To the design office,

We run a training workshop that builds and looks after survey aircraft for a group of inspection and rescue stations. We need a six-rotor drone with long endurance, about 50 a year. It should carry 5 kg of cameras and stay in the air for at least an hour with that load.

The motors should stand on a 1200 mm circle. Without its propellers the spread aircraft must pass through our 1300 mm test cage door. For transport it has to go into a crate of 700 x 650 x 600 mm inside, with the propellers packed separately. Ready to fly without payload it may weigh 13 kg, as our permit ends at 18 kg at take-off. It must take 3 g in gusts and on landing.

The payload hangs underneath. Its foot is 70 mm square with four M3 screws on a 60 mm square, it is 160 mm tall, and it needs 15 W at 12 V and a data link. Our tethered test stand supplies 52 V and 2400 W, so the main supply should run at 52 V and hovering with full load should stay within that power.

The stations work close to pylons and steel masts, where a compass can't be trusted, and often beyond radio and telephone coverage. The aircraft must still know its heading and stay in contact. The pilot needs a forward view of his own, also at dusk. Expect dust, drizzle and days of up to 40 degrees.

Each station has mains current and a filling point for hydrogen at 35 MPa. You may use either.

Our trainees must be able to change a motor or the landing gear with hand tools. The workshop has plain machines and no laminating room, so damaged parts are replaced rather than patched.

Please tell us where you can't meet these figures.

Regards,
The workshop manager

---

## An hour aloft decides the energy source

I size for the mass that I expect, 20.2 kg with payload, rather than the 18 kg that is asked for. On average each rotor then lifts 20.2 x 9.81 / 6 = 33.0 N.

Neighbouring motors on the 1200 mm circle stand 600 mm apart. A 22 inch propeller, 556 mm across, leaves 44 mm between tips. A 24 inch one would overlap. A 20 inch one would need about a tenth more power.

Ideal power per rotor is 33.0^1.5 / sqrt(2 x 1.225 x 0.243) = 246 W. With a figure of merit of 0.7 and a drive efficiency of 0.85, six rotors take 2480 W.

| Source for one hour | Mass | Result |
|---|---|---|
| Lithium batteries, about 200 Wh/kg | 2480 / 200 = 12 kg | Nearly the whole empty mass |
| Hydrogen cylinder, two fuel cell stacks, fans, controller, buffer batteries | 7.5 kg | Chosen |

The 7 litre cylinder holds about 170 g at 35 MPa and 15 degrees. At 52 per cent efficiency that gives 170 x 33.3 x 0.52 = 2940 Wh. Hover draws about 2670 W from the stacks with fans, avionics and converter loss, so it lasts 66 minutes.

Two 1500 W stacks give 3000 W. After 73 W for fans, 40 W for avionics and payload and 3 per cent in the converter, 2800 W is left for the motors. Two small batteries help with peaks and a landing after a stack fault.

## A cylinder between two stacks

The cylinder, 166 mm across and 439 mm long, lies fore and aft under the arm plane. One stack stands on each side, leaning 7 degrees with the hull's flank. One large stack would put its mass on one side or lengthen the body.

Two 80 mm fans draw air through each stack. It sheds about 1230 W in loaded hover, which warms 140 m3/h by 27 K. Each stack's air enters through 65 cm2 of holes backed by foam filters.

The regulator's fill nipple and relief outlet stand outside the tail door, so no gas is let off inside. Leaked gas rises out through eight vents in the canopy, and a sensor under its crown watches for it.

## Folding 1282 mm into a crate

Removable arms would mean unplugging power leads at every trip. Arms folded upward would stand over 800 mm high, against the crate's 600 mm. I fold them down, with the hinge pin 12 mm below the arm's axis.

Thrust then presses the upper part of the joint shut. A 3 g gust at 18 kg puts 88 N on each rotor, or 88 x 0.35 = 31 N m at the fold. Over the 30 mm from pin to upper edge, this loads the pin with about 1 kN: 41 MPa in double shear of a 4 mm pin.

A union nut keeps the joint closed when the arm's weight pulls down. It is screwed by hand.

The 30 x 28 mm arm tube has a section modulus of 639 mm3. At the end of the ferrule inside it, 88 x 293 / 639 = 40 MPa.

The folded pods reach 403 mm below the arm plane, so the legs hold that plane 414 mm above the floor.

## Taking the arms and legs into one frame

Each arm's stub is clamped between two 1.52 mm plates, 38 mm apart. The 41 N m at the clamp becomes a pull and a push of about 1 kN in the plates. A solid centre block would do the same with more metal and leave no room for the distribution board.

Four ribs, screwed to both plates, cradle the cylinder, hold the stacks and carry the cheek floors, into which the landing gear is screwed. The payload hangs 74 mm ahead of the centre, between the front legs. At 3 g each of these takes (15.2 / 4 + 5 / 2) x 9.81 x 3 = 185 N. With 65 mm of sideways lever at the socket's mouth, the 18 x 16 mm leg tube sees 185 x 65 / 215 = 56 MPa in bending.

## Driving six propellers directly

| Per rotor | Needed | Available |
|---|---|---|
| Loaded hover, about 3700 rpm | 351 W / 391 rad/s = 0.90 N m | 1.2 N m rated |
| Peak thrust of 55 N, 4800 rpm | 1.5 N m | 2.0 N m |
| Speed | 4800 rpm | 150 x 52 = 7800 rpm unloaded |

A geared motor would add wear and noise for torque that this outrunner already has. Two 688 bearings carry each shaft, and a washer under the lower one takes the thrust. Propellers spin off by hand. Their threads are left-handed on clockwise rotors, so that the drive tightens them.

## Pieces for 50 aircraft a year

| Pieces | Material | Process and what it asks |
|---|---|---|
| Canopy, hull | ASA | Thermoformed; flat side walls lean by 3 degrees or more |
| Frame plates, hatch, avionics tray, pod covers, leg and hanger plates in the hull | Aluminium 6061-T6 | Laser; flat, any threads in pressed nuts |
| Ribs, cheek floors | 6061-T6 plate | Laser, then drilled and tapped |
| Payload hanger and tray, cylinder bows | 5052-H32 | Laser and bent, with inside radii |
| Root clamps, leg sockets | 6061-T6 | Milled |
| Root stubs, ferrules, propeller carriers | 7075-T6 | Turned; round except at hinge and holes |
| Collars, motor bells and bases, masts | 6061-T6 | Turned |
| Motor shafts | Stainless steel 303 | Turned, seats ground |
| Pods, tees, grilles, clips, dome, battery tray | PA12 | Powder printed; no tooling at this volume |
| Cylinder straps | Stainless steel 304 | Laser, bent and rolled |

Laminated carbon shells and plates would be lighter, but the workshop can't laminate. ASA also lets radio waves through, so three aerials sit inside the hull. Carbon tubes and propellers are bought, as are the motors' stators and magnet rings, the stacks, the cylinder and most electronics.

## Heading, contact and leads

Two satellite positioning antennas, 360 mm apart, give heading without a compass. A satellite link sits under the dome; a radio and a cellular modem serve when in range. A camera and a lamp in the nose look straight ahead.

The aircraft's own leads run inside; only the payload's lead hangs outside. Each arm takes 48 / 6 = 8 A in hover through a 16 AWG pair. Its waves hold 29 mm of slack, of which folding uses 21 mm, and plastic bushes line the hinge. Plugs for 5 V and 12 V differ, so they can't be swapped.

The test stand's lead goes into the main plug's socket under the hull, in place of the loop plug. A third contact, for 60 A, returns the stand's 2400 / 52 = 46 A. A socket apart would let the stand and the stacks feed the bus together. Here the loop plug must come out first, and the open pilot contacts keep the gas shut and the batteries off.

## Building it and getting back in

Arms are built complete. Board, stacks and ribs go on the bottom plate, then clamps and arms, then the top plate with avionics and batteries. Hull and landing gear follow, the cylinder slides in from behind, and canopy and propellers come last.

A motor comes out after four cover screws and four M4 screws. Each side of the landing gear is held by six M4 screws. Changing a whole arm is slower, since the top plate must come off.

## Check against the request

| Target | Verdict |
|---|---|
| 1200 mm motor circle | Met |
| 1300 mm door | Met, 1282 mm |
| Crate 700 x 650 x 600 mm | Met, 614 x 568 x 527 mm folded |
| 13 kg empty | **Missed**, about 15.2 kg: 14.9 kg of parts and 0.3 kg of leads and hoses |
| 5 kg within 18 kg | **Missed**; 2.8 kg within the permit, 20.2 kg with full load |
| One hour loaded | 66 minutes calculated to an empty cylinder at 15 degrees; to be tested. **Missed** at 40 degrees, about 59 minutes, as thinner air takes 4 per cent more power and the cylinder holds only about 157 g; this needs a larger cylinder or a lighter payload |
| 52 V supply | Met on the main bus; the test stand feeds it through the main plug's socket, with the loop plug pulled; the stand's lead needs the mating plug and a stop switch of its own |
| 2400 W in loaded hover | **Missed** by about 120 W at 20.2 kg, with 40 W for avionics and payload; about 2130 W at 18 kg. At 40 degrees, missed by about 225 W; about 2215 W at 18 kg |
| Payload foot, 160 mm height | Met, 184 mm to the floor; wide payloads must start below the tray's 24 mm skirt |
| 15 W at 12 V, with data | Met, 18 W |
| 3 g in gusts | Arm tube and hinge pin hold by calculation at 18 kg, with about 40 MPa, three times that beside the tube's rivet hole, against several hundred; the whole arm is to be tested. The payload hanger's bending under 5 x 9.81 x 3 = 147 N must still be worked out |
| 3 g on landing | To be tested; estimated 207 MPa in the cheek floors, against a yield of 240, with the load shared evenly. On one skid alone they would yield, so thicker floors must be worked out before release |
| Heading, contact | Provided; to be tested near steel |
| Pilot's forward view, also at dusk | Provided; lamp to be tested |
| Dust, drizzle, 40 degrees | To be tested; on the hottest days the stacks' air leaves at about 69 degrees and the hybrid controller reaches about 100 on its coolers, so their makers must first confirm the limits |
| Motor and landing gear by hand tools | Met |
| No laminating | Met |
| 50 a year | Met by processes with little tooling |

The mass is the price of aluminium and ASA. It also leaves only 320 W for climb and wind with full load, about 215 W at 40 degrees, so sustained climb is slow. With the payload 74 mm forward, the centre of mass moves forward by 5 x 74 / 20.2 = 18 mm, and the front rotors must lift about 2 N more each.

I see no cheap way to take out 2.2 kg, so I ask the workshop: would 2.8 kg of cameras do, with which hover needs about 2130 W, or can you get a permit for 21 kg, at which hover needs about 2660 W, and a test stand of 3000 W? The second leaves 0.8 kg for my estimates, the first none, so the first aircraft must be weighed before its payload is fixed. Until that is settled, take-off must stay within 18 kg.

The deep hull may thin to about 0.5 mm in places. The frame takes the flight and landing loads. Skin clamped between the cheek floors and the leg sockets would let the leg screws go slack, so flat aluminium plates are bonded into openings in it, at the leg sockets and the payload hanger. They are 1.52 mm thick against the skin's 1.25 mm, so they take the clamping and keep the legs from rocking.

design.py (build123d, millimetres) builds the pieces and their assembly, and ends with product, the parts list, where each made piece names the folder of its shop programs. Its other words: bodies: what moves as one, the first standing still; joins: how the copies of a body hold; joints: a tree, each at 0 in the pose drawn; stops: copies that meet at the end of a range; couples: gears, screws, belts and cables; cables: drawn only; order: each copy with the way it comes from, and how far; show: about six seconds of the product at work; carries: the load of its use; yearly: how many are made in a year; spec: the ratings, loads, sizes and flows of such a product; drives: what moves each axis; tools: tool points with their payload; balances: it walks, flies, swims or balances. Part 1 of 4:

FILE: design.py
"""Long-endurance hexacopter with a hydrogen fuel cell, 1200 mm wheelbase. The nose points to -y."""

import functools
import math

from build123d import *

# Heights are measured from the arm plane, which is also the seam of the two shells.

# ---------------------------------------------------------------- layout
ROTOR_R = 600
FOLD_R = 250
ARMS = [60 * k for k in range(6)]
SIDES = (0, 180)
M3_CLEAR, M4_CLEAR, RIVET_HOLE = 3.4, 4.5, 3.3
CLINCH_HOLE = {3: 4.2, 4: 5.4}
CORE = {3: 2.5, 4: 3.3}  # tap drills
LEAD = 0.4  # lead-in chamfers
PRINT_PLAY = 0.4  # on the diameter of a printed seat that is bonded

SKIN, SEAM = 1.25, 0.5  # each rim stands SEAM off the arm plane
SEAL_TONGUE, SEAL_BACK, SEAL_H = 1.2, (2.6, 3.9), 5  # T-section, squeezed by a sixth between the rims: its tongue's thickness, its back's insets and height
MOUTH_SEAL = (44, 10)  # foam ring between each stub and its fairing
CLIP_Z, CLIP_Y, CLIP_X, CLIP, INSERT = -8.5, 72, 24, (14, 27, 9), (4, 4)  # clips in the canopy's rim reach down inside the hull and are screwed from outside
# Character lines of the canopy's shield from the seam up to the crown, each from nose to tail, (x, y, z)
SHIELD = [
    [(0, -266, 0), (24, -260, 0), (46, -244, 0), (64, -221, 0), (80, -189, 0), (99, -151, 0), (133, -103, 0), (168, -38, 0), (166, 35, 0), (132, 100, 0), (96, 154, 0), (66, 186, 0), (44, 194, 0), (0, 195, 0)],
    [(0, -263, 9), (22, -258, 9), (43, -242, 9), (61, -218, 10), (76, -186, 14), (96, -148, 18), (129, -100, 18), (164, -37, 16), (162, 33, 16), (129, 97, 19), (93, 150, 24), (63, 182, 32), (42, 189, 35), (0, 190, 36)],
    [(0, -255, 19), (18, -251, 17), (36, -236, 16), (53, -212, 19), (68, -180, 26), (88, -143, 33), (121, -94, 34), (155, -35, 30), (154, 30, 31), (123, 90, 39), (87, 143, 50), (58, 175, 63), (39, 182, 66), (0, 183, 66)],
    [(0, -240, 30), (13, -237, 27), (26, -225, 24), (38, -204, 25), (52, -173, 31), (70, -137, 37), (99, -88, 38), (132, -33, 35), (133, 27, 36), (108, 81, 45), (77, 133, 56), (52, 165, 71), (35, 171, 74), (0, 172, 74)],
    [(0, -208, 45), (11, -206, 43), (22, -198, 41), (32, -184, 40), (43, -160, 42), (57, -127, 45), (73, -82, 47), (92, -30, 47), (96, 24, 48), (84, 72, 53), (61, 118, 63), (45, 146, 77), (30, 152, 80), (0, 153, 80)],
    [(0, -163, 57), (13, -162, 57), (25, -157, 56), (34, -148, 56), (41, -134, 57), (47, -110, 58), (54, -74, 59), (66, -28, 60), (71, 20, 61), (66, 62, 64), (52, 100, 76), (40, 124, 84), (26, 130, 85), (0, 131, 85)],
    [(0, -100, 73), (8, -99, 73), (15, -95, 73), (21, -88, 73), (27, -77, 74), (32, -60, 75), (37, -37, 76), (43, -10, 78), (47, 20, 79), (46, 52, 82), (40, 82, 87), (31, 100, 88), (19, 106, 89), (0, 107, 89)],
    [(0, -20, 91), (3, -19, 91), (6, -17, 91), (9, -13, 91), (12, -7, 91), (15, 1, 91), (18, 11, 91), (20, 23, 91), (21, 35, 91), (21, 48, 91), (19, 61, 91), (14, 70, 91), (8, 73, 91), (0, 74, 91)],
]
# Keel of the hull, level by level: (z, half width, nose, front shoulder, rear shoulder, tail)
KEEL = [(0, 100, -266, -74, 86, 222), (-35, 97, -262, -88, 94, 221), (-70, 94, -255, -104, 102, 220), (-106, 91, -243, -121, 112, 217), (-135, 85, -228, -129, 117, 210),
        (-160, 71, -210, -133, 120, 197), (-178, 53, -192, -135, 122, 179), (-190, 34, -173, -136, 123, 160), (-195, 18, -157, -137, 124, 144)]
FLANK_X = 192
CHEEK = [(60, -180, 14), (FLANK_X, -99, 14), (FLANK_X, 106, 40), (126, 158, 30), (60, 178, 14)]  # corners at the seam: (x, y, radius)
CHEEK_DEPTH, CHEEK_DRAFT, CHEEK_EDGE = 134, 7, 8
ROOF = [(6, 1), (31, 42)]  # the cheeks' hipped roof: (z, inset)
TAIL_Y = 250
TAIL = [(96, 130, 24), (59, TAIL_Y, 24)]
TAIL_DEPTH, TAIL_DRAFT, TAIL_DECK = 144, 3, 18  # depth
PAD_Z, PAD_R, PAD_DRAFT = 59, 92, 12  # the flat recess for the dome
BOSS_END, BOSS_MOUTH, BOSS_BLEND = 206, 21.5, 3
BOSS = [(130, 28), (172, 27), (BOSS_END, BOSS_MOUTH)]  # fairing round each arm stub: (distance from the centre, radius)
MAST_X, MAST_SEAT_Z, MAST_SEAT_D, MAST_HOLE = 180, 28, 22, 8.2
FAN_Y, FAN_Z, FAN_WINDOW, GRILLE_BOSS_HOLE = 43, -80, 79, 11
# Each stack draws 140 m3/h through 65 cm2 of inlets: in the rear face of its cheek, in the tail door's side and under the cheek
INLET_D, INLET_PITCH, INLET_COUNT, INLET_Z, TAIL_INLET = 12, 14, (4, 6), -72, (203, -86)
UNDER_INLET_D, UNDER_INLET_PITCH, UNDER_INLET_COUNT, UNDER_INLET_AT = 10, 12, 14, (93, -8)
FILTER, FILTER_STRIP = (60, 88, 5), (15, 172, 5)  # coarse open-cell foam
EYE_X, EYE_Z, EYE_D, EYE_RISE, EYE_HOLE = 40, -51, 13, 1.5, 11  # knobs for the pilot camera and the lamp
EYE_AIM, EYE_UNIT, EYE_SEAT, EYE_WAY = 39, (8, 7), -2, 5.5  # their bores are turned from the keel's normal to look straight ahead
FINDER_Y, FINDER_D, FINDER_Z, FINDER_HOLE, FINDER_WAY = -219, 26, -162, 10, 6.2
FINDER_RIM = (13.5, 18, 19.5)  # half width, and reach up and down the keel from the peg: the barrel's rim ends in a land, not a feather edge
# Under the cheeks, (x, y)
SWITCH_AT, CHARGE_AT, PLUG_AT, OUTLET_AT, STATIC_AT, DRAIN_AT = (-105, 129), (-121, 122), (105, 127), (104, -120), (-104, -120), (133, 40)
SWITCH_D, PLUG_D, PLUG_FLANGE, STATIC_D, DRAIN_D, HEAD_HOLE, KEEL_DRAINS = 12, 22, 27, 3, 6, 6.5, (-140, -50, 50)
# Leaked hydrogen rises out of the canopy's crown behind the dome and through the hump's rear wall
VENT_HOLE, CROWN_VENTS, CROWN_VENT_Z, REAR_VENTS, REAR_VENT_Z = 9, (-16, -28, -40), 77, (-28, -14, 0, 14, 28), 54
# The cylinder slides out through the tail door: half of the hull's opening in (x, z), and where it begins
DOORWAY, DOORWAY_Y, DOORWAY_R = [(44, -20), (76, -36), (99, -64), (99, -92), (89, -112), (89, -215)], 128, 12
DOOR_LAP, DOOR_PLAY, DOOR_T, DOOR_BOSS, DOOR_SEAT, DOOR_GROMMET = 6, 0.5, 1.5, (12.4, 8.4), 3, 42
AERIAL, AERIAL_Z, AERIAL_AT = (14, 90, 1), -76, (-8, -28)  # upright dipoles inside the cheeks' front faces

# ---------------------------------------------------------------- dome and masts
DOME_R, DOME_FOOT_R, DOME_SEAM, DOME_H, DOME_FLOOR = 65, 50, 31, 52, 2.5
DOME_SCREWS = [(x, y) for x in (-26, 26) for y in (-34, 34)]
GASKET_T, DOME_STOP, DOME_STOP_D, DOME_CABLE_HOLE = 2, 1.35, 7, 8  # the base stands on four stops, which squeeze its foam gasket by a third
DOME_BEADS, DOME_BEAD_ARC, DOME_NOTCH = 4, 16, (14, 1.5)
SATCOM_D, SATCOM_H = 70, 22
MAST_D, MAST_H, MAST_BORE, MAST_FOOT, MAST_THREAD = 16, 14, 4.5, 6.2, (8, 0.75)
MAST_WASHER = (8.4, 16, 1.6)  # ISO 7089 M8
DISH_D, DISH_H, DISH_RIM_D, DISH_BORE, DISH_BOSS = 37.5, 5, 32, 10, 2
CAP_D, CAP_H = 37, 9

# ---------------------------------------------------------------- centre frame
PLATE_T, FRAME_HALF = 1.52, 19
PLATE_R, PLATE_NOSE, PLATE_EAR, WINDOW_R = 147, 27, (98, 115.5), 6
# One quarter of each plate: the top plate's corners (x, y, radius), and the windows' corners
TOP_EDGE = [(34, 137, 6), (88, 104, 6), (101, 113.5, 6), (117.5, 113.5, 5), (132, PLATE_NOSE, 6)]
TOP_WINDOWS = [[(-31, 56), (31, 56), (31, 114), (-31, 114)], [(53, 53), (68, 53), (78, 80), (53, 97)], [(88, 72), (109, 75), (107, 98), (95, 93)]]
BOTTOM_WINDOW, CENTRE_HOLE = [(48, -16), (108, -33), (108, 33), (48, 16)], 76  # one under each arm; they let the stacks' air through
SPINE_WINDOW = [(0, 62), (17, 124), (-17, 124)]  # fore and aft, over the cylinder
DECK = FRAME_HALF + PLATE_T
WAY_CIRCLE, WAY_D, GROMMET_BORE = 202, 25, 19  # ways for leads
OPENING, HATCH, HATCH_TOP = (120, 84), (146, 88), DECK + PLATE_T  # the distribution board comes out through the opening
CLAMP_R, CLAMP_L, CLAMP_W, CLAMP_GAP = 132, 24, 49, 0.15  # the bolts draw the halves face to face, which limits their squeeze on the stub
CLAMP_NOTCH, CLAMP_WAIST, CLAMP_CORE, CLAMP_CORE_AT = 7.6, 36.4, 5, (13.9, 15.3)  # notched between the bolts, and drilled out beside the seat
CLAMP_BOLTS = [(x, y) for x in (-8, 8) for y in (-20.5, 20.5)]
CLAMP_FIRST, CLAMP_LAST = CLAMP_BOLTS[2:], CLAMP_BOLTS[:2]  # the outer two bolts shut a clamp at once; the inner two also take the top plate, and so end clear of the stack
DOWEL_D, DOWEL_L = 3, 8  # it locates the lower clamp half in the bottom plate, and the stub in the clamp
STANDOFF_D, STANDOFF_TAP = 6, 8
STANDOFFS = [(i * x, j * y) for x, y in ((68, 39), (112, 65), (28, 131)) for i in (1, -1) for j in (1, -1)]
HATCH_SCREWS = STANDOFFS[:4]
BOARD_R, BOARD_T, BOARD_POST, BOARD_HOLE = 58, 1.6, 8, 3.2
BOARD_POSTS = [(x, y) for x in (-38, 38) for y in (-22, 22)]
OUTLET_R, INLET_R, OUTLET_PITCH, MAIN_PITCH, MAIN_PIN, MAIN_SOCKET = 48, 50, 5, 16, 6, (33, 55, 16)  # pins of the XT30PW and QS8 sockets
HEADERS = [(-9, -46), (-43, -33), (43, -33), (43, 33)]  # 5 V on a four-pin JST PH; 12 V for modem, radio and payload on two-pin JST XH
TRAY, TRAY_T, TRAY_DAMPER, DAMPER_NECK = (120, 48), 1.52, 10, 6  # four hollow silicone balls of 0.4 N/mm carry 60 g: 26 Hz, under the rotors' 52 to 122
TRAY_DAMPERS = [(x, y) for x in (-52, 52) for y in (-15, 15)]
PILOT = (84, 44, 13)
BATTERY, BATTERY_Y, BATTERY_FLOOR = (34, 95, 30), -94, 3
BATTERY_SCREWS, BELT_W = [(-43, -62), (43, -62)], 20
HYBRID, HYBRID_Y = (76, 70, 30), 88
HYBRID_SCREWS = [(x, HYBRID_Y + y) for x in (-43, 43) for y in (-26, -6)]
# Two fan heat sinks are bonded on the hybrid controller with thermal epoxy and blow forward, with the stacks' air; their fans reach down behind its edge, which locates them
COOLER_S, COOLER_T, COOLER_P, COOLER_BORE, COOLER_HUB, COOLER_STRUT = 30, 10, 24, 28.4, 16, 1.5  # 30 mm fan frame
COOLER_X, COOLER_DROP, SINK_L, SINK_BASE, FINS, FIN_T = 15.5, 2, 22, 2, 15, 0.5
LEAK_SENSOR, LEAK_Y, LEAK_TAPE = (22, 12, 3), 152, 0.1  # it hangs under the canopy's crown, upstream of the controller's heat
LINK, LINK_X = (32, 56, 13), 84  # radio and modem

# ---------------------------------------------------------------- fuel cell and cylinder
TANK_R, TANK_Z, TANK_FRONT, TANK_REAR, TANK_NECK = 83, -106, -138, 125, 218
REGULATOR_D, REGULATOR_L, REGULATOR_PORTS, NIPPLE, NIPPLE_Z, RELIEF_Z = 36, 33, 9, (10, 20), -5, 11  # its rear face, with fill nipple and relief outlet, stands outside the door
BAND_T, BAND_SQUEEZE, STRAP_T, STRAP_W, STRAP_BEND, STRAP_SHIFT = 2, 0.5, 0.61, 16, 1, 3.5  # the foam also takes up the cylinder's swelling
CRADLE_R = TANK_R + BAND_T - BAND_SQUEEZE
STRAP_RISE, STRAP_TIP, STRAP_SCREW_X = 3, 97, 90.5
EAR_Z = TANK_Z + STRAP_RISE + STRAP_BEND + STRAP_T
# A bow round each of the cylinder's domes stops it lengthwise; the rear one comes off with the two posts that carry the door
BOW_Z, BOW_R, BOW_T, BOW_BEND, BOW_SCREW_X, BOW_PAD, DOOR_POST = -79, 84, 1.52, 1.6, 92, (4, 50), 30
RIB_Y, RIB_T, RIB_IN, RIB_OUT, RIB_TIP = 110, 6.35, 101, 128, 37
RIB_TOP_SCREWS, RIB_FOOT_SCREWS, RIB_TAP = (41, 95.5), (106, 120), 7.5
RIB_HORN, RIB_HORN_SCREWS = (105, 117.5), (108, 114.5)  # it reaches up to the top plate, so that both plates take the legs' moment
# The rib is a truss: the corners of its windows over the cradle, beside the stack and in the horn
RIB_WINDOWS = [[(47, -25.5), (78, -25.5), (81, -32), (105, -32), (96, -73), (47, -73)], [(107, -45), (123, -45), (123, -107), (108, -107), (100, -78)], [(109.5, -24), (121, -29), (115, 5), (109.5, 5)]]
RIB_WEB, RIB_CORNER = 4.5, 2.5
RIB_NOTCH = (87.5, 9.6, 6.5)  # middle, width and depth of the room for the clamp's nut and bolt
FLOOR_T, FLOOR_OUT, FLOOR_END, FLOOR_TOE, FLOOR_CORNER, FLOOR_RAIL = 4.76, 166, RIB_Y + 4, 122, 85, 5
INLAY_T, INLAY_PLAY = 1.52, 0.2  # plates bonded into openings in the hull's skin; thicker than the skin, they take the clamping of the legs and the payload hanger
FLOOR_Z = INLAY_T - CHEEK_DEPTH
# Each stack leans with its flank. It has 90 cells of 45 cm2, and gives 26 A at 58 V
STACK, STACK_DROP, PLENUM, STACK_MOUNT = (60, 209, 98), 2.5, 5, 3  # its rubber mounts are squeezed by a fifth
STACK_CORNER, CHANNELS, CHANNEL_PITCH, SHROUD_WALL = 2, 27, 7, 1
STACK_SCREWS, GAS_PORT = [(119, -38), (119, -114)], (116, -60)
FAN_S, FAN_T, FAN_P, FAN_BORE, FAN_HUB, FAN_STRUT = 80, 25, 71.5, 76.4, 35, 3  # 80 mm fan frame
FAN_HEAD = (8, 1)  # the fans' screws have wafer heads
FAN_SET = SKIN + FAN_HEAD[1] + 0.35  # the fans' faces behind the flank's outside
GRILLE, GRILLE_T, GRILLE_R, GRILLE_HUB = (170, 86), 1.6, 37.2, 19

# ---------------------------------------------------------------- arm fold; x runs outward from the hinge plane
STUB_START, STUB_D, STUB_BORE, STUB_STEP, BARREL_D = CLAMP_R - CLAMP_L / 2 - 2 - FOLD_R, 34, 32, -42.5, 40
NOSE_D, BARREL_END, WEB, WIRE_BORE, WIRE_EDGE = 38, -19.5, 5.5, 14, 0.6
STUB_RECESS, FERRULE_RECESS = (-33, -19, 37.6), (7.5, 17.5, 30.4)  # (from, to, diameter) inside barrel and body, with 45 degree flanks
BARREL_SCREW = -36  # a button head stands on each side of the barrel
BUSH_BORE, BUSH_FLANGE = 11.6, (17, 1.2)  # the bushes that line both webs pass an XT30 plug
GROOVE_AT, GROOVE_W, GROOVE_D = -16.8, 3, 34.8  # seat of an O-ring 34 x 2
THREAD_D, THREAD_PITCH, THREAD_FROM, RELIEF_W, RELIEF_D = 38, 1.5, -10, 2.5, 36  # M38 x 1.5 on the stub
PIN_D, PIN_L, PIN_Z, KNUCKLE_R, TONGUE_W, KNUCKLE_PLAY = 4, 20, -12, 4, 9, 0.1
PIN_SEAT, PIN_RUN, STUB_FLAT, FERRULE_FLAT = 4.03, 4.03, -KNUCKLE_R - KNUCKLE_PLAY, 8  # the pin is bonded in the stub's lugs
FERRULE_D, FERRULE_L, FERRULE_FLANGE, SPIGOT_D, SPIGOT_L, FERRULE_BORE = 33, 21, 5.5, 27.7, 36, 25.4
COLLAR_FROM, COLLAR_RIBS, COLLAR_TO, COLLAR_D, COLLAR_RIB_D = -19, -7, 8.5, 40.5, 43.5
COLLAR_BORE, COLLAR_THREAD_TO, COLLAR_RELIEF_D, COLLAR_EYE = 38.1, 2, 38.4, FERRULE_D + 0.2
FLUTES, FLUTE_D, FLUTE_R = 24, 5.6, 23.6
COLLAR_TRAVEL, STOP_CORD, ON_SKID = 28, 2.5, 89.6  # the loose collar comes to rest on an O-ring 29 x 2.5, which the rivet's head backs
FOLDED = 90 + round(math.degrees(KNUCKLE_PLAY / (NOSE_D / 2 + PIN_Z)), 1)  # the ferrule's flat lies on the stub's step
TUBE_D, TUBE_WALL, TUBE_END = 30, 1, -40  # its end is measured from the rotor axis
TUBE_L = ROTOR_R + TUBE_END - FOLD_R - FERRULE_L
FERRULE_RIVET, POD_RIVET, POD_RIVET_Z, RIVET_GRIP = 42.5, -53, -17, 3.1

# ---------------------------------------------------------------- pod and motor; the origin is on the rotor axis
POD_R, POD_TOP, POD_BOTTOM, POD_EDGE, POD_WALL = 41, 21, -20, 9, 2.2
POD_NECK = [(-68, 16.3, 16.3), (-59, 16.9, 16.6), (-50, 18.8, 17.1), (-41, 23, 17.7), (-32, 24.5, 16.5)]  # (x, half width, half height)
POD_DECK = (-1, 2)
BACKING, BACKING_T, DECK_SLEEVE = 32.8, 1.52, (4.3, 7)  # the motor screws clamp metal: a plate under the deck, and sleeves through it, of the grade just under each printed deck's thickness
COVER_D, COVER_T = 58, 1.52
COVER_SCREWS = [(x, y) for x in (-13, 13) for y in (-20, 20)]
ESC = (46, 24, 10)
MOTOR_PCD, BASE_D, BASE_T, POST_D, SEAT_D = 35, 44, 5, 22, 26
SCALLOP_D, SCALLOP_CIRCLE = 26, 53  # the base's flange is cut back between its screws
BEARING_IN, BEARING_OUT, BEARING_W, BEARING_LIP = 8, 16, 5, 14  # 688
BEARING_SEAT = BEARING_OUT + 0.02  # the outer rings are bonded
BASE_Z = POD_DECK[1]
BEARING_TOP, POST_TOP, STATOR_Z, STATOR_D, STATOR_H = 26, 27, 11.5, 62, 15
CAN_D, CAN_Z, CAN_TOP = 71, 10, 32.5
BELL_D, BELL_Z, BELL_TOP, BELL_RING, SPOKES, SPOKE_W, WINDOW_IN, WINDOW_CORNER = 68, 30, 34, 30, 8, 3, 14, 1.7
HUB_D, HUB_TOP, HUB_NOSE_D, HUB_BORE, PROP_PCD = 26, 34.5, 16, 9, 20
SHAFT_D, SHAFT_PRESS_D, SHAFT_FLANGE_D, SHAFT_FLANGE_TOP = BEARING_IN - 0.01, HUB_BORE + 0.03, 10.6, 28  # a push fit in the bearings, s6 in the bell
PRELOAD_GAP, PRELOAD_T = 0.6, 0.15  # a wave washer under the shaft's flange preloads both bearings with 15 N
SHAFT_WASHER = (4.3, 10, 0.8)  # NF E 25-514 M: it takes the thrust on the flat face of the lower bearing's inner ring, inside its shield
# Each propeller stays screwed to its carrier, which spins onto the shaft by hand; the thread's hand is against the rotor's, so that the drive tightens it
STUD_THREAD, STUD_RELIEF, CARRIER_D, CARRIER_T, CARRIER_BOSS = (8, 1), (1.5, 6.6), 27, 4, (10, 4)
STUD_TOP = HUB_TOP + CARRIER_T + CARRIER_BOSS[1]
PROP_HUB_D, PROP_HUB_H, PROP_BORE, PROP_SCREW_HOLE, BLADE_LAND = 28, 4.4, 10.1, 3.2, 0.8
# (radius, leading edge, trailing edge, pitch angle, rise, thickness, camber in per cent)
BLADE = [(0, 15, -15, 0, 0, 4, 0), (20, 15, -15, 0, 0, 4, 0), (40, 16.5, -15.5, 4, 1, 4.2, 2), (58, 19.5, -26, 9, 3.2, 4.2, 4), (76, 22.5, -38, 12, 5, 4.2, 5.5),
         (94, 21.5, -41.5, 13.5, 6.2, 4.1, 6), (114, 19.5, -36, 14, 6.8, 3.8, 6), (137, 17, -31, 13.5, 7, 3.5, 6), (160, 14.5, -26, 12.5, 7.2, 3.1, 6), (184, 12, -21, 11.2, 7.4, 2.7, 6),
         (208, 9.5, -16, 10, 7.6, 2.3, 6), (232, 7, -11, 9, 7.8, 1.9, 6), (255, 4.3, -6.5, 8.5, 8, 1.5, 6), (278, 1.5, -1.8, 8, 8.2, 1.1, 6)]
HUB_PLATE_T, HUB_PLATE_HOLE = 2.28, 6

# ---------------------------------------------------------------- landing gear and payload mount
LEG_X, LEG_Y, SPLAY, LEG_D, LEG_L, LEG_WALL = 162.5, 73, 16, 18, 260, 1
SOCKET_D, SOCKET_L, SOCKET_FLOOR, SOCKET_FLANGE, SOCKET_SEAT, SOCKET_COUNTERBORE = 22, 40, 7, 6, 4, 8
SOCKET_BORE = LEG_D + 0.2
SOCKET_FOOT = (-11, 46, 30)  # middle, length, width
SOCKET_SCREWS = [(-13, -9), (-13, 9), (-25, 0)]
LEG_PLATE, HANGER_PLATE = (-15.5, 36, 27), (36, 12)  # (middle, length, width) and (length, width)
TEE_FLOOR, TEE_H, TEE_L, TEE_D, LEG_RIVET = 9, 36, 46, 18, 16
LEG_SPAN = SOCKET_FLOOR + LEG_L + TEE_FLOOR
SKID_D, SKID_WALL, SKID_L, SLEEVE_D, SLEEVE_L, SLEEVE_BORE = 14, 1.5, 564, 30, 114, 13
SKID_X, SKID_Z = LEG_X + LEG_SPAN * math.sin(math.radians(SPLAY)), -CHEEK_DEPTH - LEG_SPAN * math.cos(math.radians(SPLAY))
ARM_Z = SLEEVE_D / 2 - SKID_Z
MOUNT_Y, HANGER_T, HANGER_Z, HANGER_BASE, HANGER_KNEE, HANGER_TIP = -74, 1.9, -212, 62, 100, 121
HANGER_W, HANGER_EAR_W, HANGER_BEND, HANGER_WINDOW = 76, 40, 2, (66, 40, 10)
HANGER_SCREWS = [(114, -12), (114, 12)]
MOUNT_DAMPER, MOUNT_DAMPERS = 15, [(x, y) for x in (-46, 46) for y in (-27, 27)]
MOUNT, MOUNT_T, MOUNT_BEND, MOUNT_SQUARE, MOUNT_HOLE = (144, 96, 26), 1.52, 1.6, 60, 30  # payload face: four M3 on a 60 mm square
MOUNT_Z = HANGER_Z - HANGER_T - MOUNT_DAMPER

MOUTH_SEAL_R, POST_END = FOLD_R + STUB_STEP - MOUTH_SEAL[1], RIB_Y + RIB_T / 2 + BOW_T + DOOR_POST
EYE_BORE = Pos(0, 0, EYE_RISE) * Rot(0, EYE_AIM, 0) * Pos(0, 0, EYE_SEAT)
LOW, HIGH = (Align.CENTER, Align.CENTER, Align.MIN), (Align.CENTER, Align.CENTER, Align.MAX)
CUT = Mode.SUBTRACT


# ================================================================ helpers
def tan(degrees):
    return math.tan(math.radians(degrees))


def spun(point, degrees):
    return tuple(Vector(*point).rotate(Axis.Z, degrees))[:2]


def bolt_circle(diameter, count=4, first=45):
    return [spun((diameter / 2, 0), first + 360 / count * k) for k in range(count)]


def mirrored(points):
    return [(i * x, j * y) for x, y in points for i in (1, -1) for j in (1, -1)]


def figure(points, plane=Plane.XY, radius=0.0):
    """A sketch through corners (u, v) or (u, v, radius)."""
    with BuildSketch(plane) as sketch:
        Polygon(*[p[:2] for p in points], align=None)
        for u, v, *r in points:
            if r or radius:
                fillet(sketch.vertices().sort_by_distance((u, v, 0))[0], r[0] if r else radius)
    return sketch.sketch


def turned(profile, axis=Axis.Z):
    """A body of revolution from points (along the axis, diameter[, corner radius])."""
    plane = Plane((0, 0, 0), axis.direction, (1, 0, 0) if axis == Axis.Y else (0, 1, 0))
    with BuildPart() as body:
        revolve(figure([(a, d / 2, *r) for a, d, *r in profile], plane), axis)
    return body.part


def rod(diameter, start, way, length):
    return Solid.make_cylinder(diameter / 2, length, Plane(start, z_dir=way))


def tapped(size, start, way, depth):
    """A blind tapped hole, drilled three pitches deeper than its thread."""
    return rod(size, start, way, depth) + rod(CORE[size], start, way, depth + size / 2)


def on_flank(z, face=1):
    """The place at that height in the middle of a face of the cheek; its z points outward."""
    a, b = (Vector(*CHEEK[k][:2]) for k in (face, face + 1))
    along = (b - a).normalized()
    out = Vector(along.Y, -along.X, 0)
    middle = Vector(FLANK_X, 0) if face == 1 else (a + b) / 2 + along * 6
    return Plane(middle + out * z * tan(CHEEK_DRAFT) + Vector(0, 0, z), along, out - Vector(0, 0, tan(CHEEK_DRAFT)))


def on_tail(x, z):
    return Plane((x, TAIL_Y + z * tan(TAIL_DRAFT), z), (-1, 0, 0), (0, 1, -tan(TAIL_DRAFT)))


def under_cheek(x, y):
    return Plane((x, y, -CHEEK_DEPTH), z_dir=(0, 0, -1))


def left_of(right):
    """The place that mirrors this one on the other side of the aircraft."""
    return Plane((-right.origin.X, right.origin.Y, right.origin.Z), (right.x_dir.X, -right.x_dir.Y, -right.x_dir.Z), (-right.z_dir.X, right.z_dir.Y, right.z_dir.Z))


def on_skin(body, start, way):
    """The place where a line first meets a body; its z points outward."""
    hits = [hit for hit in body.find_intersection_points(Axis(start, way)) if (hit[0] - Vector(start)).dot(Vector(way)) > 0]
    point, normal = min(hits, key=lambda hit: (hit[0] - Vector(start)).length)
    return Plane(point, z_dir=normal)


def eyes():
    """Their x leans toward the nose."""
    seat = on_skin(keel(), (EYE_X, -400, EYE_Z), (0, 1, 0))
    right = Plane(seat.origin, Vector(0, -1, 0).project_to_plane(Plane((0, 0, 0), z_dir=seat.z_dir)), seat.z_dir)
    return [right, Plane(left_of(right).location * Rot(0, 0, 180))]


def chin():
    return on_skin(keel(), (0.01, FINDER_Y - 2, -300), (0, 0, 1))


def crown():
    """The leak sensor's seat; its z points into the bay and its y forward."""
    skin = on_skin(shield(), (0.01, LEAK_Y, 200), (0, 0, -1))
    return Plane((0, *tuple(skin.origin)[1:]), (1, 0, 0), (0, *tuple(-skin.z_dir)[1:])).offset(SKIN + LEAK_TAPE)


@functools.cache
def vents():
    return ([on_skin(shield(), (x + 0.01, 0, CROWN_VENT_Z), (0, 1, 0)) for x in CROWN_VENTS] + [on_skin(shield(), (x + 0.01, 400, REAR_VENT_Z), (0, -1, 0)) for x in REAR_VENTS])


def clip_places():
    """Where the rim's screws pass through the hull: four on the flanks, two on the tail, one on the nose."""
    nose = on_skin(keel(), (0.01, -400, CLIP_Z), (0, 1, 0))
    return ([Plane(Rot(0, 0, a) * on_flank(CLIP_Z).location * Pos(y, 0)) for a in SIDES for y in (-CLIP_Y, CLIP_Y)]
            + [on_tail(x, CLIP_Z) for x in (CLIP_X, -CLIP_X)] + [Plane((0, *tuple(nose.origin)[1:]), (1, 0, 0), (0, *tuple(nose.z_dir)[1:]))])


def aerials():
    """Two for the radio, one on each side, and one for the modem."""
    near, far = (Plane(on_flank(AERIAL_Z, 0).location * Pos(u, 0, -SKIN - AERIAL[2])) for u in AERIAL_AT)
    return [near, left_of(near), left_of(far)]


def inlets():
    """The places of the four filter pads on the outside: both cheeks, then both sides of the tail door."""
    (y, z), a, b = TAIL_INLET, Vector(*TAIL[0][:2]), Vector(*TAIL[1][:2])
    along = (b - a).normalized()
    out = Vector(along.Y, -along.X, 0)
    tail = Plane(a + along * ((y - a.Y) / along.Y) + out * z * tan(TAIL_DRAFT) + Vector(0, 0, z), along, out - Vector(0, 0, tan(TAIL_DRAFT)))
    return [place for right in (on_flank(INLET_Z, 2), tail.offset(DOOR_PLAY + DOOR_T)) for place in (right, left_of(right))]


def inlet_holes(faces):
    columns, rows = INLET_COUNT
    return [(Plane(face.location * Pos((i - (columns - 1) / 2) * INLET_PITCH, (j - (rows - 1) / 2) * INLET_PITCH)), INLET_D) for face in faces for i in range(columns) for j in range(rows)]


def stack_place():
    """The middle of the cells on the +x side; its x points at the fans."""
    return Pos(on_flank(FAN_Z).from_local_coords((0, -STACK_DROP, -FAN_SET - FAN_T - PLENUM - STACK[0] / 2))) * Rot(0, CHEEK_DRAFT, 0)


def fan_corners(diagonal):
    """Corner holes of both fans on a flank: one diagonal takes the fan's screws, the other the grille's."""
    return [(y + k * FAN_P / 2, k * diagonal * math.copysign(FAN_P / 2, y)) for y in (-FAN_Y, FAN_Y) for k in (-1, 1)]


# ================================================================ shells
def between(points, parts, first=None, last=None):
    """A smooth run through the points, with `parts` steps from each to the next; first and last are its directions at the ends."""
    legs = [b - a for a, b in zip(points, points[1:])]
    ways = [first or legs[0].normalized(), *((a.normalized() + b.normalized()).normalized() for a, b in zip(legs, legs[1:])), last or legs[-1].normalized()]
    pace = [legs[0].length, *(2 / (1 / a.length + 1 / b.length) for a, b in zip(legs, legs[1:])), legs[-1].length]
    rate = [w * p for w, p in zip(ways, pace)]
    return [points[k] * ((1 + 2 * t) * (1 - t) ** 2) + rate[k] * (t * (1 - t) ** 2) + points[k + 1] * (t * t * (3 - 2 * t)) + rate[k + 1] * (t * t * (t - 1))
            for k in range(len(legs)) for t in (i / parts for i in range(parts))] + [points[-1]]


def flowing(lines, wall):
    """A body lofted through lines that run from nose to tail on its +x side, the first and last of them level. With a wall: the room inside."""
    side = Vector(1, 0, 0)
    columns = [between([Vector(p) for p in column], 3) for column in zip(*lines)]
    grid = [between(list(line), 2, side, -side) for line in zip(*columns)]
    way, rings = math.copysign(1, lines[-1][0][2]), []
    for k, line in enumerate(grid):
        points = []
        for j, p in enumerate(line):
            along = side if j == 0 else -side if j == len(line) - 1 else (line[j + 1] - p).normalized() + (p - line[j - 1]).normalized()
            across = sum(((grid[i + 1][j] - grid[i][j]).normalized() for i in (k - 1, k) if 0 <= i < len(grid) - 1), Vector())
            q = p - along.cross(across).normalized() * (wall * way)
            points.append(Vector(q.X, q.Y, p.Z if k == 0 else p.Z - wall * way if k == len(grid) - 1 else q.Z))
        half = Edge.make_spline(points, [side * (points[1] - points[0]).length, -side * (points[-1] - points[-2]).length], parameters=list(range(len(points))), scale=False)
        rings.append(Wire([half, half.mirror(Plane.YZ)]))
    return Solid.make_loft(rings)


@functools.cache
def keel(wall=0.0):
    turns = [math.radians(a) for a in (0, 14, 28, 43, 58, 74, 90)]
    return flowing([[(half * math.sin(t), front + (nose - front) * math.cos(t), z) for t in turns] + [(half, front + (rear - front) * s, z) for s in (0.03, 0.1, 0.26, 0.5, 0.74, 0.9, 0.97)]
                    + [(half * math.sin(t), rear + (tail - rear) * math.cos(t), z) for t in turns[::-1]] for z, half, nose, front, rear, tail in KEEL], wall)


@functools.cache
def shield(wall=0.0):
    """The canopy's raised middle, with the dome's recess."""
    with BuildPart() as recess:
        with BuildSketch(Plane.XY.offset(PAD_Z - wall)):
            with Locations((0, -100)):
                SlotCenterToCenter(200, 2 * (PAD_R + wall * 0.8), rotation=90)
        extrude(amount=40, taper=-PAD_DRAFT)
        fillet(recess.edges().group_by(Axis.Z)[0], 6 + wall)
    with BuildPart() as body:
        add(flowing(SHIELD, wall))
        add(recess.part, mode=CUT)
        flanks = body.faces().sort_by(SortBy.AREA)[-3:-1]
        fillet([e for f in flanks for e in f.edges() if e.bounding_box().min.Z > PAD_Z - wall - 0.1 and abs((e @ 0.5).X) > 1], 4 - wall)
    return body.part


def plan(half, inset=0.0):
    with BuildSketch() as outline:
        Polygon(*[(x, y) for x, y, _ in half], *[(-x, y) for x, y, _ in half[::-1]], align=None)
        if inset:
            offset(amount=-inset, kind=Kind.INTERSECTION)
    return outline.sketch


def tub(half, height, draft, edge, wall):
    """A drafted block above or below the seam, with round corners and edges."""
    with BuildPart() as block:
        extrude(plan(half, wall / math.cos(math.radians(draft))), amount=abs(height) - wall, dir=(0, 0, 1), taper=draft)
        for x, y, r in half:
            for way in (1, -1):
                slanted = [e for e in block.edges() if e.bounding_box().size.Z > abs(height) / 2]
                fillet(min(slanted, key=lambda e: e.distance_to((way * x, y, 0))), r - wall)
        fillet(block.edges().group_by(Axis.Z)[-1], edge - wall)
    return block.part if height > 0 else block.part.mirror(Plane.XY)


def roof(wall):
    (eave_z, eave), (ridge_z, ridge) = ROOF
    with BuildPart() as block:
        for z, inset in ((0, wall), (eave_z - wall * 0.6, eave + wall * 0.9), (ridge_z - wall, ridge + wall * 0.3)):
            with BuildSketch(Plane.XY.offset(z)) as level:
                add(plan(CHEEK, inset))
                for v in level.vertices():
                    fillet(level.vertices().sort_by_distance(v)[0], min(CHEEK, key=lambda c: math.hypot(c[0] - abs(v.X), c[1] - v.Y))[2] - wall)
        loft(ruled=True)
    return block.part


def boss(wall, side):
    """Half of a stub's fairing. The room inside runs on past the mouth and ends in a cone."""
    (r0, a0), (r1, a1), (r2, a2) = BOSS
    past = 1.5 if wall else 0
    with BuildPart() as cone:
        revolve(figure([(r0 + wall, 0), (r2 + 2 * past, 0), (r2 + past, a2 - wall - past * (a1 - a2) / (r2 - r1)), (r1, a1 - wall), (r0 + wall, a0 - wall)]), Axis.X, 180)
    return cone.part.rotate(Axis.X, 0 if side > 0 else 180)


@functools.cache
def canopy_body(wall=0.0):
    with BuildPart() as body:
        add(shield(wall))
        add(roof(wall))
        add(tub(TAIL, TAIL_DECK, 10, 12, wall))
        for a in ARMS:
            add(boss(wall, 1).rotate(Axis.Z, a))
        with Locations((MAST_X, 0, MAST_SEAT_Z - wall), (-MAST_X, 0, MAST_SEAT_Z - wall)):
            Cone(MAST_SEAT_D / 2 + 2 - wall * 0.8, MAST_SEAT_D / 2 - wall * 0.8, 10, align=HIGH)
    return body.part


@functools.cache
def hull_body(wall=0.0):
    with BuildPart() as body:
        add(keel(wall))
        add(tub(CHEEK, -CHEEK_DEPTH, CHEEK_DRAFT, CHEEK_EDGE, wall))
        add(tub(TAIL, -TAIL_DEPTH, TAIL_DRAFT, 16, wall))
        for a in ARMS:
            add(boss(wall, -1).rotate(Axis.Z, a))
        fairings = body.faces().filter_by(GeomType.CONE).filter_by(lambda f: abs(f.axis_of_rotation.direction.Z) < 1e-6)
        fillet([e for f in fairings for e in f.edges() if e.geom_type not in (GeomType.CIRCLE, GeomType.LINE) and e.bounding_box().size.Z > 0.01], BOSS_BLEND + wall)
    return body.part


def canopy_holes():
    """(place on the outside, diameter)"""
    return ([(Plane((x, y, PAD_Z)), M3_CLEAR) for x, y in DOME_SCREWS] + [(Plane((0, 0, PAD_Z)), DOME_CABLE_HOLE)]
            + [(Plane((x, 0, MAST_SEAT_Z)), MAST_HOLE) for x in (MAST_X, -MAST_X)] + [(vent, VENT_HOLE) for vent in vents()])


def hull_holes():
    """(place on the outside, diameter)"""
    under = lambda points, d: [(under_cheek(x, y), d) for x, y in points]
    row = [(i * UNDER_INLET_AT[0], UNDER_INLET_AT[1] + (k - (UNDER_INLET_COUNT - 1) / 2) * UNDER_INLET_PITCH) for i in (1, -1) for k in range(UNDER_INLET_COUNT)]
    return (under(mirrored([(x, RIB_Y) for x in RIB_FOOT_SCREWS]), HEAD_HOLE) + under(mirrored([DRAIN_AT]), DRAIN_D) + under(row, UNDER_INLET_D)
            + under([OUTLET_AT], MAST_HOLE) + under([STATIC_AT], STATIC_D + 0.2) + under([SWITCH_AT, CHARGE_AT], SWITCH_D + 0.2) + under([PLUG_AT], PLUG_D + 0.5)
            + [(Plane((0, y, KEEL[-1][0]), z_dir=(0, 0, -1)), DRAIN_D) for y in KEEL_DRAINS] + [(place, M3_CLEAR) for place in clip_places()]
            + [(Plane(Rot(0, 0, a) * on_flank(FAN_Z).location * Pos(u, v)), GRILLE_BOSS_HOLE) for a in SIDES for u, v in fan_corners(1)] + inlet_holes(inlets()[:2])
            + [(eye, EYE_HOLE) for eye in eyes()] + [(chin(), FINDER_HOLE)])


def doorway(lap=0.0):
    """The outline of the hull's opening, seen from behind."""
    with BuildSketch() as outline:
        add(figure(DOORWAY + [(-x, z) for x, z in DOORWAY[::-1]], radius=DOORWAY_R))
        if lap:
            offset(amount=lap)
    return outline.sketch


def behind_doorway(lap=0.0):
    with BuildPart() as prism:
        extrude(Plane.XZ.offset(lap - DOORWAY_Y) * doorway(lap), amount=TAIL_Y, dir=(0, 1, 0))
    return prism.part


def through_skin(holes):
    return [rod(d, place.origin + place.z_dir, -place.z_dir, SKIN + 2.5) for place, d in holes]


def make_canopy():
    with BuildPart() as canopy:
        add(canopy_body())
        add(canopy_body(SKIN), mode=CUT)
        split(bisect_by=Plane.XY.offset(SEAM), keep=Keep.TOP)
        add(through_skin(canopy_holes()), mode=CUT)
    return canopy.part


def make_hull():
    windows = [(Plane(Rot(0, 0, a) * on_flank(FAN_Z).location * Pos(y, 0)), FAN_WINDOW) for a in SIDES for y in (-FAN_Y, FAN_Y)]
    with BuildPart() as hull:
        add(hull_body())
        add(hull_body(SKIN), mode=CUT)
        split(bisect_by=Plane.XY.offset(-SEAM), keep=Keep.BOTTOM)
        add(behind_doorway(), mode=CUT)
        add(through_skin(hull_holes() + windows), mode=CUT)
        with BuildSketch(Plane.XY.offset(-CHEEK_DEPTH - 1)):
            with Locations(*mirrored([(LEG_X + LEG_PLATE[0], LEG_Y)])):
                SlotOverall(LEG_PLATE[1] + INLAY_PLAY, LEG_PLATE[2] + INLAY_PLAY)
            with Locations(*[(i * HANGER_SCREWS[0][0], MOUNT_Y) for i in (1, -1)]):
                SlotOverall(HANGER_PLATE[0] + INLAY_PLAY, HANGER_PLATE[1] + INLAY_PLAY, rotation=90)
        extrude(amount=SKIN + 2, mode=CUT)  # openings for the leg and hanger plates
    return hull.part


def make_tail_door():
    """It laps over the hull all round; two screws draw it onto its posts."""
    def stern(out):
        return [keel(-out), tub(CHEEK, -CHEEK_DEPTH, CHEEK_DRAFT, CHEEK_EDGE, -out), tub(TAIL, -TAIL_DEPTH, TAIL_DRAFT, 16, -out)]

    posts, (boss_d, bore) = [(i * BOW_SCREW_X, POST_END, BOW_Z) for i in (1, -1)], DOOR_BOSS
    with BuildPart() as room:
        add(stern(DOOR_PLAY))
        add([rod(boss_d, post, (0, 1, 0), 30) for post in posts], mode=CUT)
    with BuildPart() as door:
        add(stern(DOOR_PLAY + DOOR_T))
        add(behind_doorway(DOOR_LAP), mode=Mode.INTERSECT)
        add(room.part, mode=CUT)
        add([cut for post in posts for cut in (rod(M4_CLEAR, post, (0, 1, 0), DOOR_SEAT), rod(bore, Vector(post) + (0, DOOR_SEAT, 0), (0, 1, 0), 30))], mode=CUT)
        add(through_skin(inlet_holes(inlets()[2:]) + [(on_tail(0, TANK_Z).offset(DOOR_PLAY + DOOR_T), DOOR_GROMMET)]), mode=CUT)
        add(rod(PLUG_FLANGE + 2, (*PLUG_AT, -CHEEK_DEPTH), (0, 0, -1), 2 * DOOR_T), mode=CUT)  # clears the main plug's flange
    return door.part


def rim(inset):
    """The outline of both shells at the seam."""
    _, half, nose, shoulder, *_ = KEEL[0]
    with BuildSketch() as outline:
        with Locations((0, shoulder)):
            Ellipse(half - inset, shoulder - nose - inset)
        for corners in (CHEEK, TAIL):
            with BuildSketch() as block:
                add(plan(corners, inset))
                for v in block.vertices():
                    fillet(block.vertices().sort_by_distance(v)[0], min(corners, key=lambda c: math.hypot(c[0] - abs(v.X), c[1] - v.Y))[2] - inset)
        with PolarLocations(0, len(ARMS)):
            Polygon(*[(r, inset - a) for r, a in BOSS], *[(r, a - inset) for r, a in BOSS[::-1]], align=None)
    return outline.sketch


@functools.cache
def rim_seals():
    """The six lengths between the arms, anticlockwise from +x."""
    with BuildPart() as seal:
        extrude(rim(0.2) - rim(SEAL_BACK[0]), amount=SEAL_TONGUE / 2, both=True)
        extrude(rim(SEAL_BACK[0]) - rim(SEAL_BACK[1]), amount=SEAL_H / 2, both=True)
        with PolarLocations(MOUTH_SEAL_R - 0.5, len(ARMS)):
            Box(20, 2 * BOSS_MOUTH + 4, 2 * SEAL_H, align=(Align.MIN, Align.CENTER, Align.CENTER), mode=CUT)
    return sorted(seal.solids().sort_by(SortBy.VOLUME)[-len(ARMS):], key=lambda length: math.atan2(length.center().Y, length.center().X) % math.tau)


def make_rear_seal():
    return rim_seals()[0]


def make_tail_seal():
    return rim_seals()[1]


def make_nose_seal():
    return rim_seals()[4]


def make_front_seal():
    return rim_seals()[5]


def rim_clip(place):
    """Its top is bonded in the canopy; it bridges the seal, and its foot takes the screw. z = 0 is the hull's outside."""
    width, height, depth = CLIP
    with BuildPart() as blank:
        extrude(figure([(-5, -SKIN - 1), (-4, -SKIN), (-4, 1), (height - 5, 1), (height - 5, -depth - 7), (height - 12, -depth - 7), (3, -depth), (-5, -depth)], Plane.YZ), amount=width / 2, both=True)
    with BuildPart() as clip:
        add([shell.moved(place.location.inverse()) & blank.part for shell in (canopy_body(SKIN), hull_body(SKIN))])
        with Locations((0, -CLIP_Z, 0)):
            Box(width, SEAL_H + 2, 2 * (SEAL_BACK[1] + 1), mode=CUT)
        add(rod(INSERT[0], (0, 0, 0), (0, 0, -1), depth), mode=CUT)
    return clip.part


def make_flank_clip():
    return rim_clip(clip_places()[1])


def make_tail_clip():
    return rim_clip(clip_places()[4])


def make_nose_clip():
    return rim_clip(clip_places()[6])

def make_eye_knob():
    """Its peg is bonded in the keel; z = 0 is the keel's outside."""
    peg, aim = EYE_HOLE - PRINT_PLAY, Plane(EYE_BORE)
    with BuildPart() as knob:
        add(turned([(-5, 0), (-5, peg - 2 * LEAD), (LEAD - 5, peg), (0, peg), (0, EYE_D), (EYE_RISE, EYE_D), (EYE_RISE, 0)]))
        with Locations((0, 0, EYE_RISE)):
            Sphere(EYE_D / 2, arc_size1=0, align=LOW)
        add([rod(EYE_UNIT[0] + 0.3, aim.origin, aim.z_dir, EYE_D), rod(EYE_WAY, (0, 0, 0.5), (0, 0, -1), 6)], mode=CUT)
    return knob.part


def make_grille():
    """Guards and ducts of two fans; z = 0 is the flank's outside."""
    fans = [(-FAN_Y, 0), (FAN_Y, 0)]
    with BuildPart() as grille:
        with BuildSketch():
            RectangleRounded(*GRILLE, 7)
        extrude(amount=GRILLE_T)
        chamfer(grille.edges().group_by(Axis.Z)[-1], 0.7)
        with Locations(*fans):
            Cylinder(FAN_WINDOW / 2 - 0.9, FAN_SET, align=HIGH)
            Cylinder(GRILLE_R, 20, mode=CUT)
        with Locations(*fan_corners(1)):
            Cylinder(GRILLE_BOSS_HOLE / 2 - 0.8, FAN_SET, align=HIGH)
            Hole(M4_CLEAR / 2, 10)
        with BuildSketch():
            with Locations(*fans):
                Circle((GRILLE_R + GRILLE_HUB) / 2 + 0.6)
                Circle((GRILLE_R + GRILLE_HUB) / 2 - 0.6, mode=CUT)
                Circle(GRILLE_HUB)
                for a in (0, 60, 120):
                    Rectangle(2 * GRILLE_R + 1, 3.5, rotation=a)
        extrude(amount=GRILLE_T)
    return grille.part


def rounded_pad(size):
    with BuildPart() as pad:
        with BuildSketch():
            RectangleRounded(*size[:2], 5)
        extrude(amount=size[2])
    return pad.part


def make_air_filter():
    return rounded_pad(FILTER)


def make_filter_strip():
    return rounded_pad(FILTER_STRIP)


def make_finder_barrel():
    """The barrel under the chin; its top follows the keel and its peg is bonded in the hull."""
    seat, foot, (half, up, down) = chin(), Vector(0, FINDER_Y, FINDER_Z), FINDER_RIM
    with BuildPart() as barrel:
        Cylinder(FINDER_D / 2, 45, align=LOW)
        fillet(barrel.edges().group_by(Axis.Z)[0], 1)
        add(keel(-0.3).translate(-foot), mode=CUT)
        with BuildSketch(Plane(seat.origin - foot, (1, 0, 0), (0, seat.z_dir.Y, seat.z_dir.Z))):
            Ellipse(half, up)
            Rectangle(2 * half, down, align=(Align.CENTER, Align.MAX))
        extrude(amount=FINDER_D, both=True, mode=Mode.INTERSECT)
        add(rod(FINDER_HOLE - PRINT_PLAY, seat.origin + seat.z_dir * 2 - foot, -seat.z_dir, SKIN + 2.5))
        add([rod(12 + PRINT_PLAY, (0, -5, 0), (0, 0, 1), 9), rod(FINDER_WAY, (0, -6, 8), (0, 0, 1), 9), rod(FINDER_WAY, seat.origin + seat.z_dir * 7 - foot, -seat.z_dir, 12)], mode=CUT)
    return barrel.part


def make_dome_base():
    r, lip = 2 * DOME_R, 2 * DOME_R - 4
    with BuildPart() as base:
        add(turned([(0, DOME_CABLE_HOLE), (0, 2 * DOME_FOOT_R), (5, 2 * DOME_FOOT_R), (5, r, 14), (DOME_SEAM - 0.8, r), (DOME_SEAM, r - 1.6), (DOME_SEAM, lip),
                    (DOME_SEAM + 4, lip), (DOME_SEAM + 4.5, lip - 0.8), (DOME_SEAM + 4.5, lip - 2.8),
                    (DOME_SEAM - 2, lip - 2.8), (DOME_SEAM - 4, lip + 0.6), (6.7, lip + 0.6, 12.3), (6.7, 2 * DOME_FOOT_R - 4), (DOME_FLOOR, 2 * DOME_FOOT_R - 4), (DOME_FLOOR, DOME_CABLE_HOLE)]))
        bead = figure([(lip / 2 - 0.5, DOME_SEAM + 1.7), (lip / 2, DOME_SEAM + 1.7), (lip / 2 + 0.7, DOME_SEAM + 2.4), (lip / 2 + 0.7, DOME_SEAM + 2.7), (lip / 2, DOME_SEAM + 4), (lip / 2 - 0.5, DOME_SEAM + 4)], Plane.XZ)
        for k in range(DOME_BEADS):
            revolve(bead.rotate(Axis.Z, 360 / DOME_BEADS * k - DOME_BEAD_ARC / 2), Axis.Z, DOME_BEAD_ARC)  # short snap beads with 45 degree return faces, over which the lid's rim flexes
        with Locations((0, lip / 2 + 2.1, DOME_SEAM)):
            Box(DOME_NOTCH[0], 4, 2 * DOME_NOTCH[1], mode=CUT)  # a coin lifts the lid off the rear bead
        with Locations(*DOME_SCREWS):
            Cylinder(DOME_STOP_D / 2, DOME_STOP, align=HIGH)
            Hole(M3_CLEAR / 2, 4)
    return base.part


def make_dome_lid():
    r, h, room = 2 * DOME_R, DOME_H - DOME_SEAM, 2 * DOME_R - 3.6
    return turned([(h, 0), (h, r, 16), (0.8, r), (0, r - 1.6), (0, room + 0.8), (0.4, room), (1.7, room), (2.4, room + 1.4), (3.2, room + 1.4), (4.4, room), (h - 1.8, room, 14.2), (h - 1.8, 0)])


def make_dome_gasket():
    with BuildPart() as gasket:
        with BuildSketch():
            Circle(DOME_FOOT_R)
            Circle(DOME_FOOT_R - 15, mode=CUT)
            with Locations(*DOME_SCREWS):
                Circle(DOME_STOP_D / 2 + 0.3, mode=CUT)
        extrude(amount=GASKET_T)
    return gasket.part


MAST_OUTSIDE = [(-MAST_FOOT, MAST_THREAD[0] - 1), (0.5 - MAST_FOOT, MAST_THREAD[0]), (-1.3, MAST_THREAD[0]), (-1.3, MAST_THREAD[0] - 1.2), (0, MAST_THREAD[0] - 1.2), (0, MAST_D), (MAST_H, MAST_D),
                (MAST_H, DISH_BORE - 0.1), (MAST_H + DISH_H - LEAD, DISH_BORE - 0.1), (MAST_H + DISH_H, DISH_BORE - 0.1 - 2 * LEAD)]
DISH_OUTSIDE = [(0, MAST_D), (DISH_H - 2.5, DISH_D), (DISH_H, DISH_D), (DISH_H, DISH_RIM_D), (DISH_H + DISH_BOSS - LEAD, DISH_RIM_D), (DISH_H + DISH_BOSS, DISH_RIM_D - 2 * LEAD)]


def make_mast():
    return turned(MAST_OUTSIDE + [(MAST_H + DISH_H, MAST_BORE), (-MAST_FOOT, MAST_BORE)])


def make_antenna_dish():
    """The antenna's ground plane."""
    return turned(DISH_OUTSIDE + [(DISH_H + DISH_BOSS, DISH_BORE), (0, DISH_BORE)])


def make_antenna_cap():
    return turned([(CAP_H, 0), (CAP_H, CAP_D, 6.5), (0, CAP_D, 1), (0, DISH_RIM_D + 1), (0.4, DISH_RIM_D + PRINT_PLAY), (CAP_H - 1.5, DISH_RIM_D + PRINT_PLAY, 3), (CAP_H - 1.5, 0)])


# ================================================================ centre frame
def clamp_bolts(bolts=CLAMP_BOLTS):
    return [spun((CLAMP_R + x, y), a) for a in ARMS for x, y in bolts]


def rib_top_screws():
    return mirrored([(x, RIB_Y) for x in RIB_TOP_SCREWS])


def flat_piece(outline, holes, thickness):
    """A sheet with round holes, given as (points, diameter)."""
    with BuildPart() as sheet:
        with BuildSketch():
            add(outline)
            for points, d in holes:
                with Locations(*points):
                    Circle(d / 2, mode=CUT)
        extrude(amount=thickness)
    return sheet.part


def ways():
    return [spun((WAY_CIRCLE / 2, 0), a + turn) for a in SIDES for turn in (30, 150)]


def make_top_plate():
    right = TOP_EDGE + [(x, -y, r) for x, y, r in TOP_EDGE[::-1]]
    with BuildSketch() as outline:
        add(figure(right + [(-x, y, r) for x, y, r in right[::-1]]))
        RectangleRounded(*OPENING, 6, mode=CUT)
        add([figure([(i * x, j * y) for x, y in window], radius=WINDOW_R) for window in TOP_WINDOWS for i in (1, -1) for j in (1, -1)], mode=CUT)
    return flat_piece(outline.sketch, [(clamp_bolts(CLAMP_LAST), M4_CLEAR), (STANDOFFS + mirrored([(x, RIB_Y) for x in RIB_HORN_SCREWS]), M3_CLEAR), (BATTERY_SCREWS + HYBRID_SCREWS, CLINCH_HOLE[3]),
                                       (ways(), WAY_D), (bolt_circle(176, 2, 0), 24)], PLATE_T)


def make_hatch():
    """Carries the flight controller; the leads rise through its open notches, so that it lifts off them."""
    x, y = (size / 2 for size in HATCH)
    quarter = [(19, 23, 4), (19, y, 2), (x, y, 5), (x, 31, 2), (x - 8, 31, 2)]
    right = quarter + [(u, -v, r) for u, v, r in quarter[::-1]]
    with BuildSketch() as outline:
        add(figure(right + [(-u, v, r) for u, v, r in right[::-1]]))
        RectangleRounded(76, 26, 8, mode=CUT)
    return flat_piece(outline.sketch, [(TRAY_DAMPERS, DAMPER_NECK), (HATCH_SCREWS, M3_CLEAR)], PLATE_T)


def make_bottom_plate():
    right = [spun((PLATE_R, PLATE_NOSE), 60), PLATE_EAR, (PLATE_R, PLATE_NOSE)]
    right += [(x, -y) for x, y in right[::-1]]
    with BuildSketch() as outline:
        add(figure(right + [(-x, y) for x, y in right[::-1]], radius=6))
        with PolarLocations(0, len(ARMS)):
            add(figure(BOTTOM_WINDOW, radius=WINDOW_R), mode=CUT)
        with PolarLocations(0, 2):
            add(figure(SPINE_WINDOW, radius=WINDOW_R), mode=CUT)
    return flat_piece(outline.sketch, [(clamp_bolts(), CLINCH_HOLE[4]), (bolt_circle(2 * CLAMP_R, 6, 0), DOWEL_D + 0.2), (STANDOFFS + BOARD_POSTS + rib_top_screws(), M3_CLEAR), (ways(), WAY_D),
                                       ([(0, 0)], CENTRE_HOLE)], PLATE_T)


def clamp_section():
    """A clamp half seen along its arm: u across, v from the arm's axis to the plate."""
    with BuildSketch() as section:
        with Locations((0, CLAMP_GAP / 2)):
            Rectangle(CLAMP_W, FRAME_HALF - CLAMP_GAP / 2, align=(Align.CENTER, Align.MIN))
        Circle(STUB_D / 2, mode=CUT)
        chamfer(section.vertices().group_by(Axis.Y)[0], LEAD)
    return section.sketch


def make_root_clamp():
    with BuildPart() as clamp:
        extrude(Plane.YZ * clamp_section(), amount=CLAMP_L / 2, both=True)
        with Locations(*CLAMP_BOLTS):
            Hole(M4_CLEAR / 2)
        Hole((DOWEL_D - 0.02) / 2)
        with BuildSketch():
            with Locations((0, CLAMP_W / 2), (0, -CLAMP_W / 2)):
                SlotOverall(CLAMP_W - CLAMP_WAIST, CLAMP_NOTCH, rotation=90)
        extrude(amount=FRAME_HALF, mode=CUT)
        add([rod(CLAMP_CORE, (-CLAMP_L / 2, i * CLAMP_CORE_AT[0], CLAMP_CORE_AT[1]), (1, 0, 0), CLAMP_L) for i in (1, -1)], mode=CUT)
    return clamp.part


def make_standoff():
    length = 2 * FRAME_HALF
    with BuildPart() as post:
        Cylinder(STANDOFF_D / 2, length, align=LOW)
        chamfer(post.edges().filter_by(GeomType.CIRCLE), 0.3)
        add([tapped(3, (0, 0, 0), (0, 0, 1), STANDOFF_TAP), tapped(3, (0, 0, length), (0, 0, -1), STANDOFF_TAP)], mode=CUT)
    return post.part


def board_outline():
    return [spun((BOARD_R, -BOARD_R * tan(15)), 30 * k) for k in range(12)]


def make_distribution_board():
    outlets = [spun((OUTLET_R, i * OUTLET_PITCH / 2), a) for a in ARMS for i in (1, -1)]
    return flat_piece(figure(board_outline()), [(BOARD_POSTS, BOARD_HOLE), (outlets, 1.9), ([(i * MAIN_PITCH / 2, INLET_R) for i in (1, -1)], MAIN_PIN)], BOARD_T)


def make_avionics_tray():
    with BuildSketch() as outline:
        RectangleRounded(*TRAY, 8)
        with Locations((-20, 0), (20, 0)):
            RectangleRounded(26, 22, 5, mode=CUT)
    return flat_piece(outline.sketch, [(TRAY_DAMPERS, DAMPER_NECK)], TRAY_T)
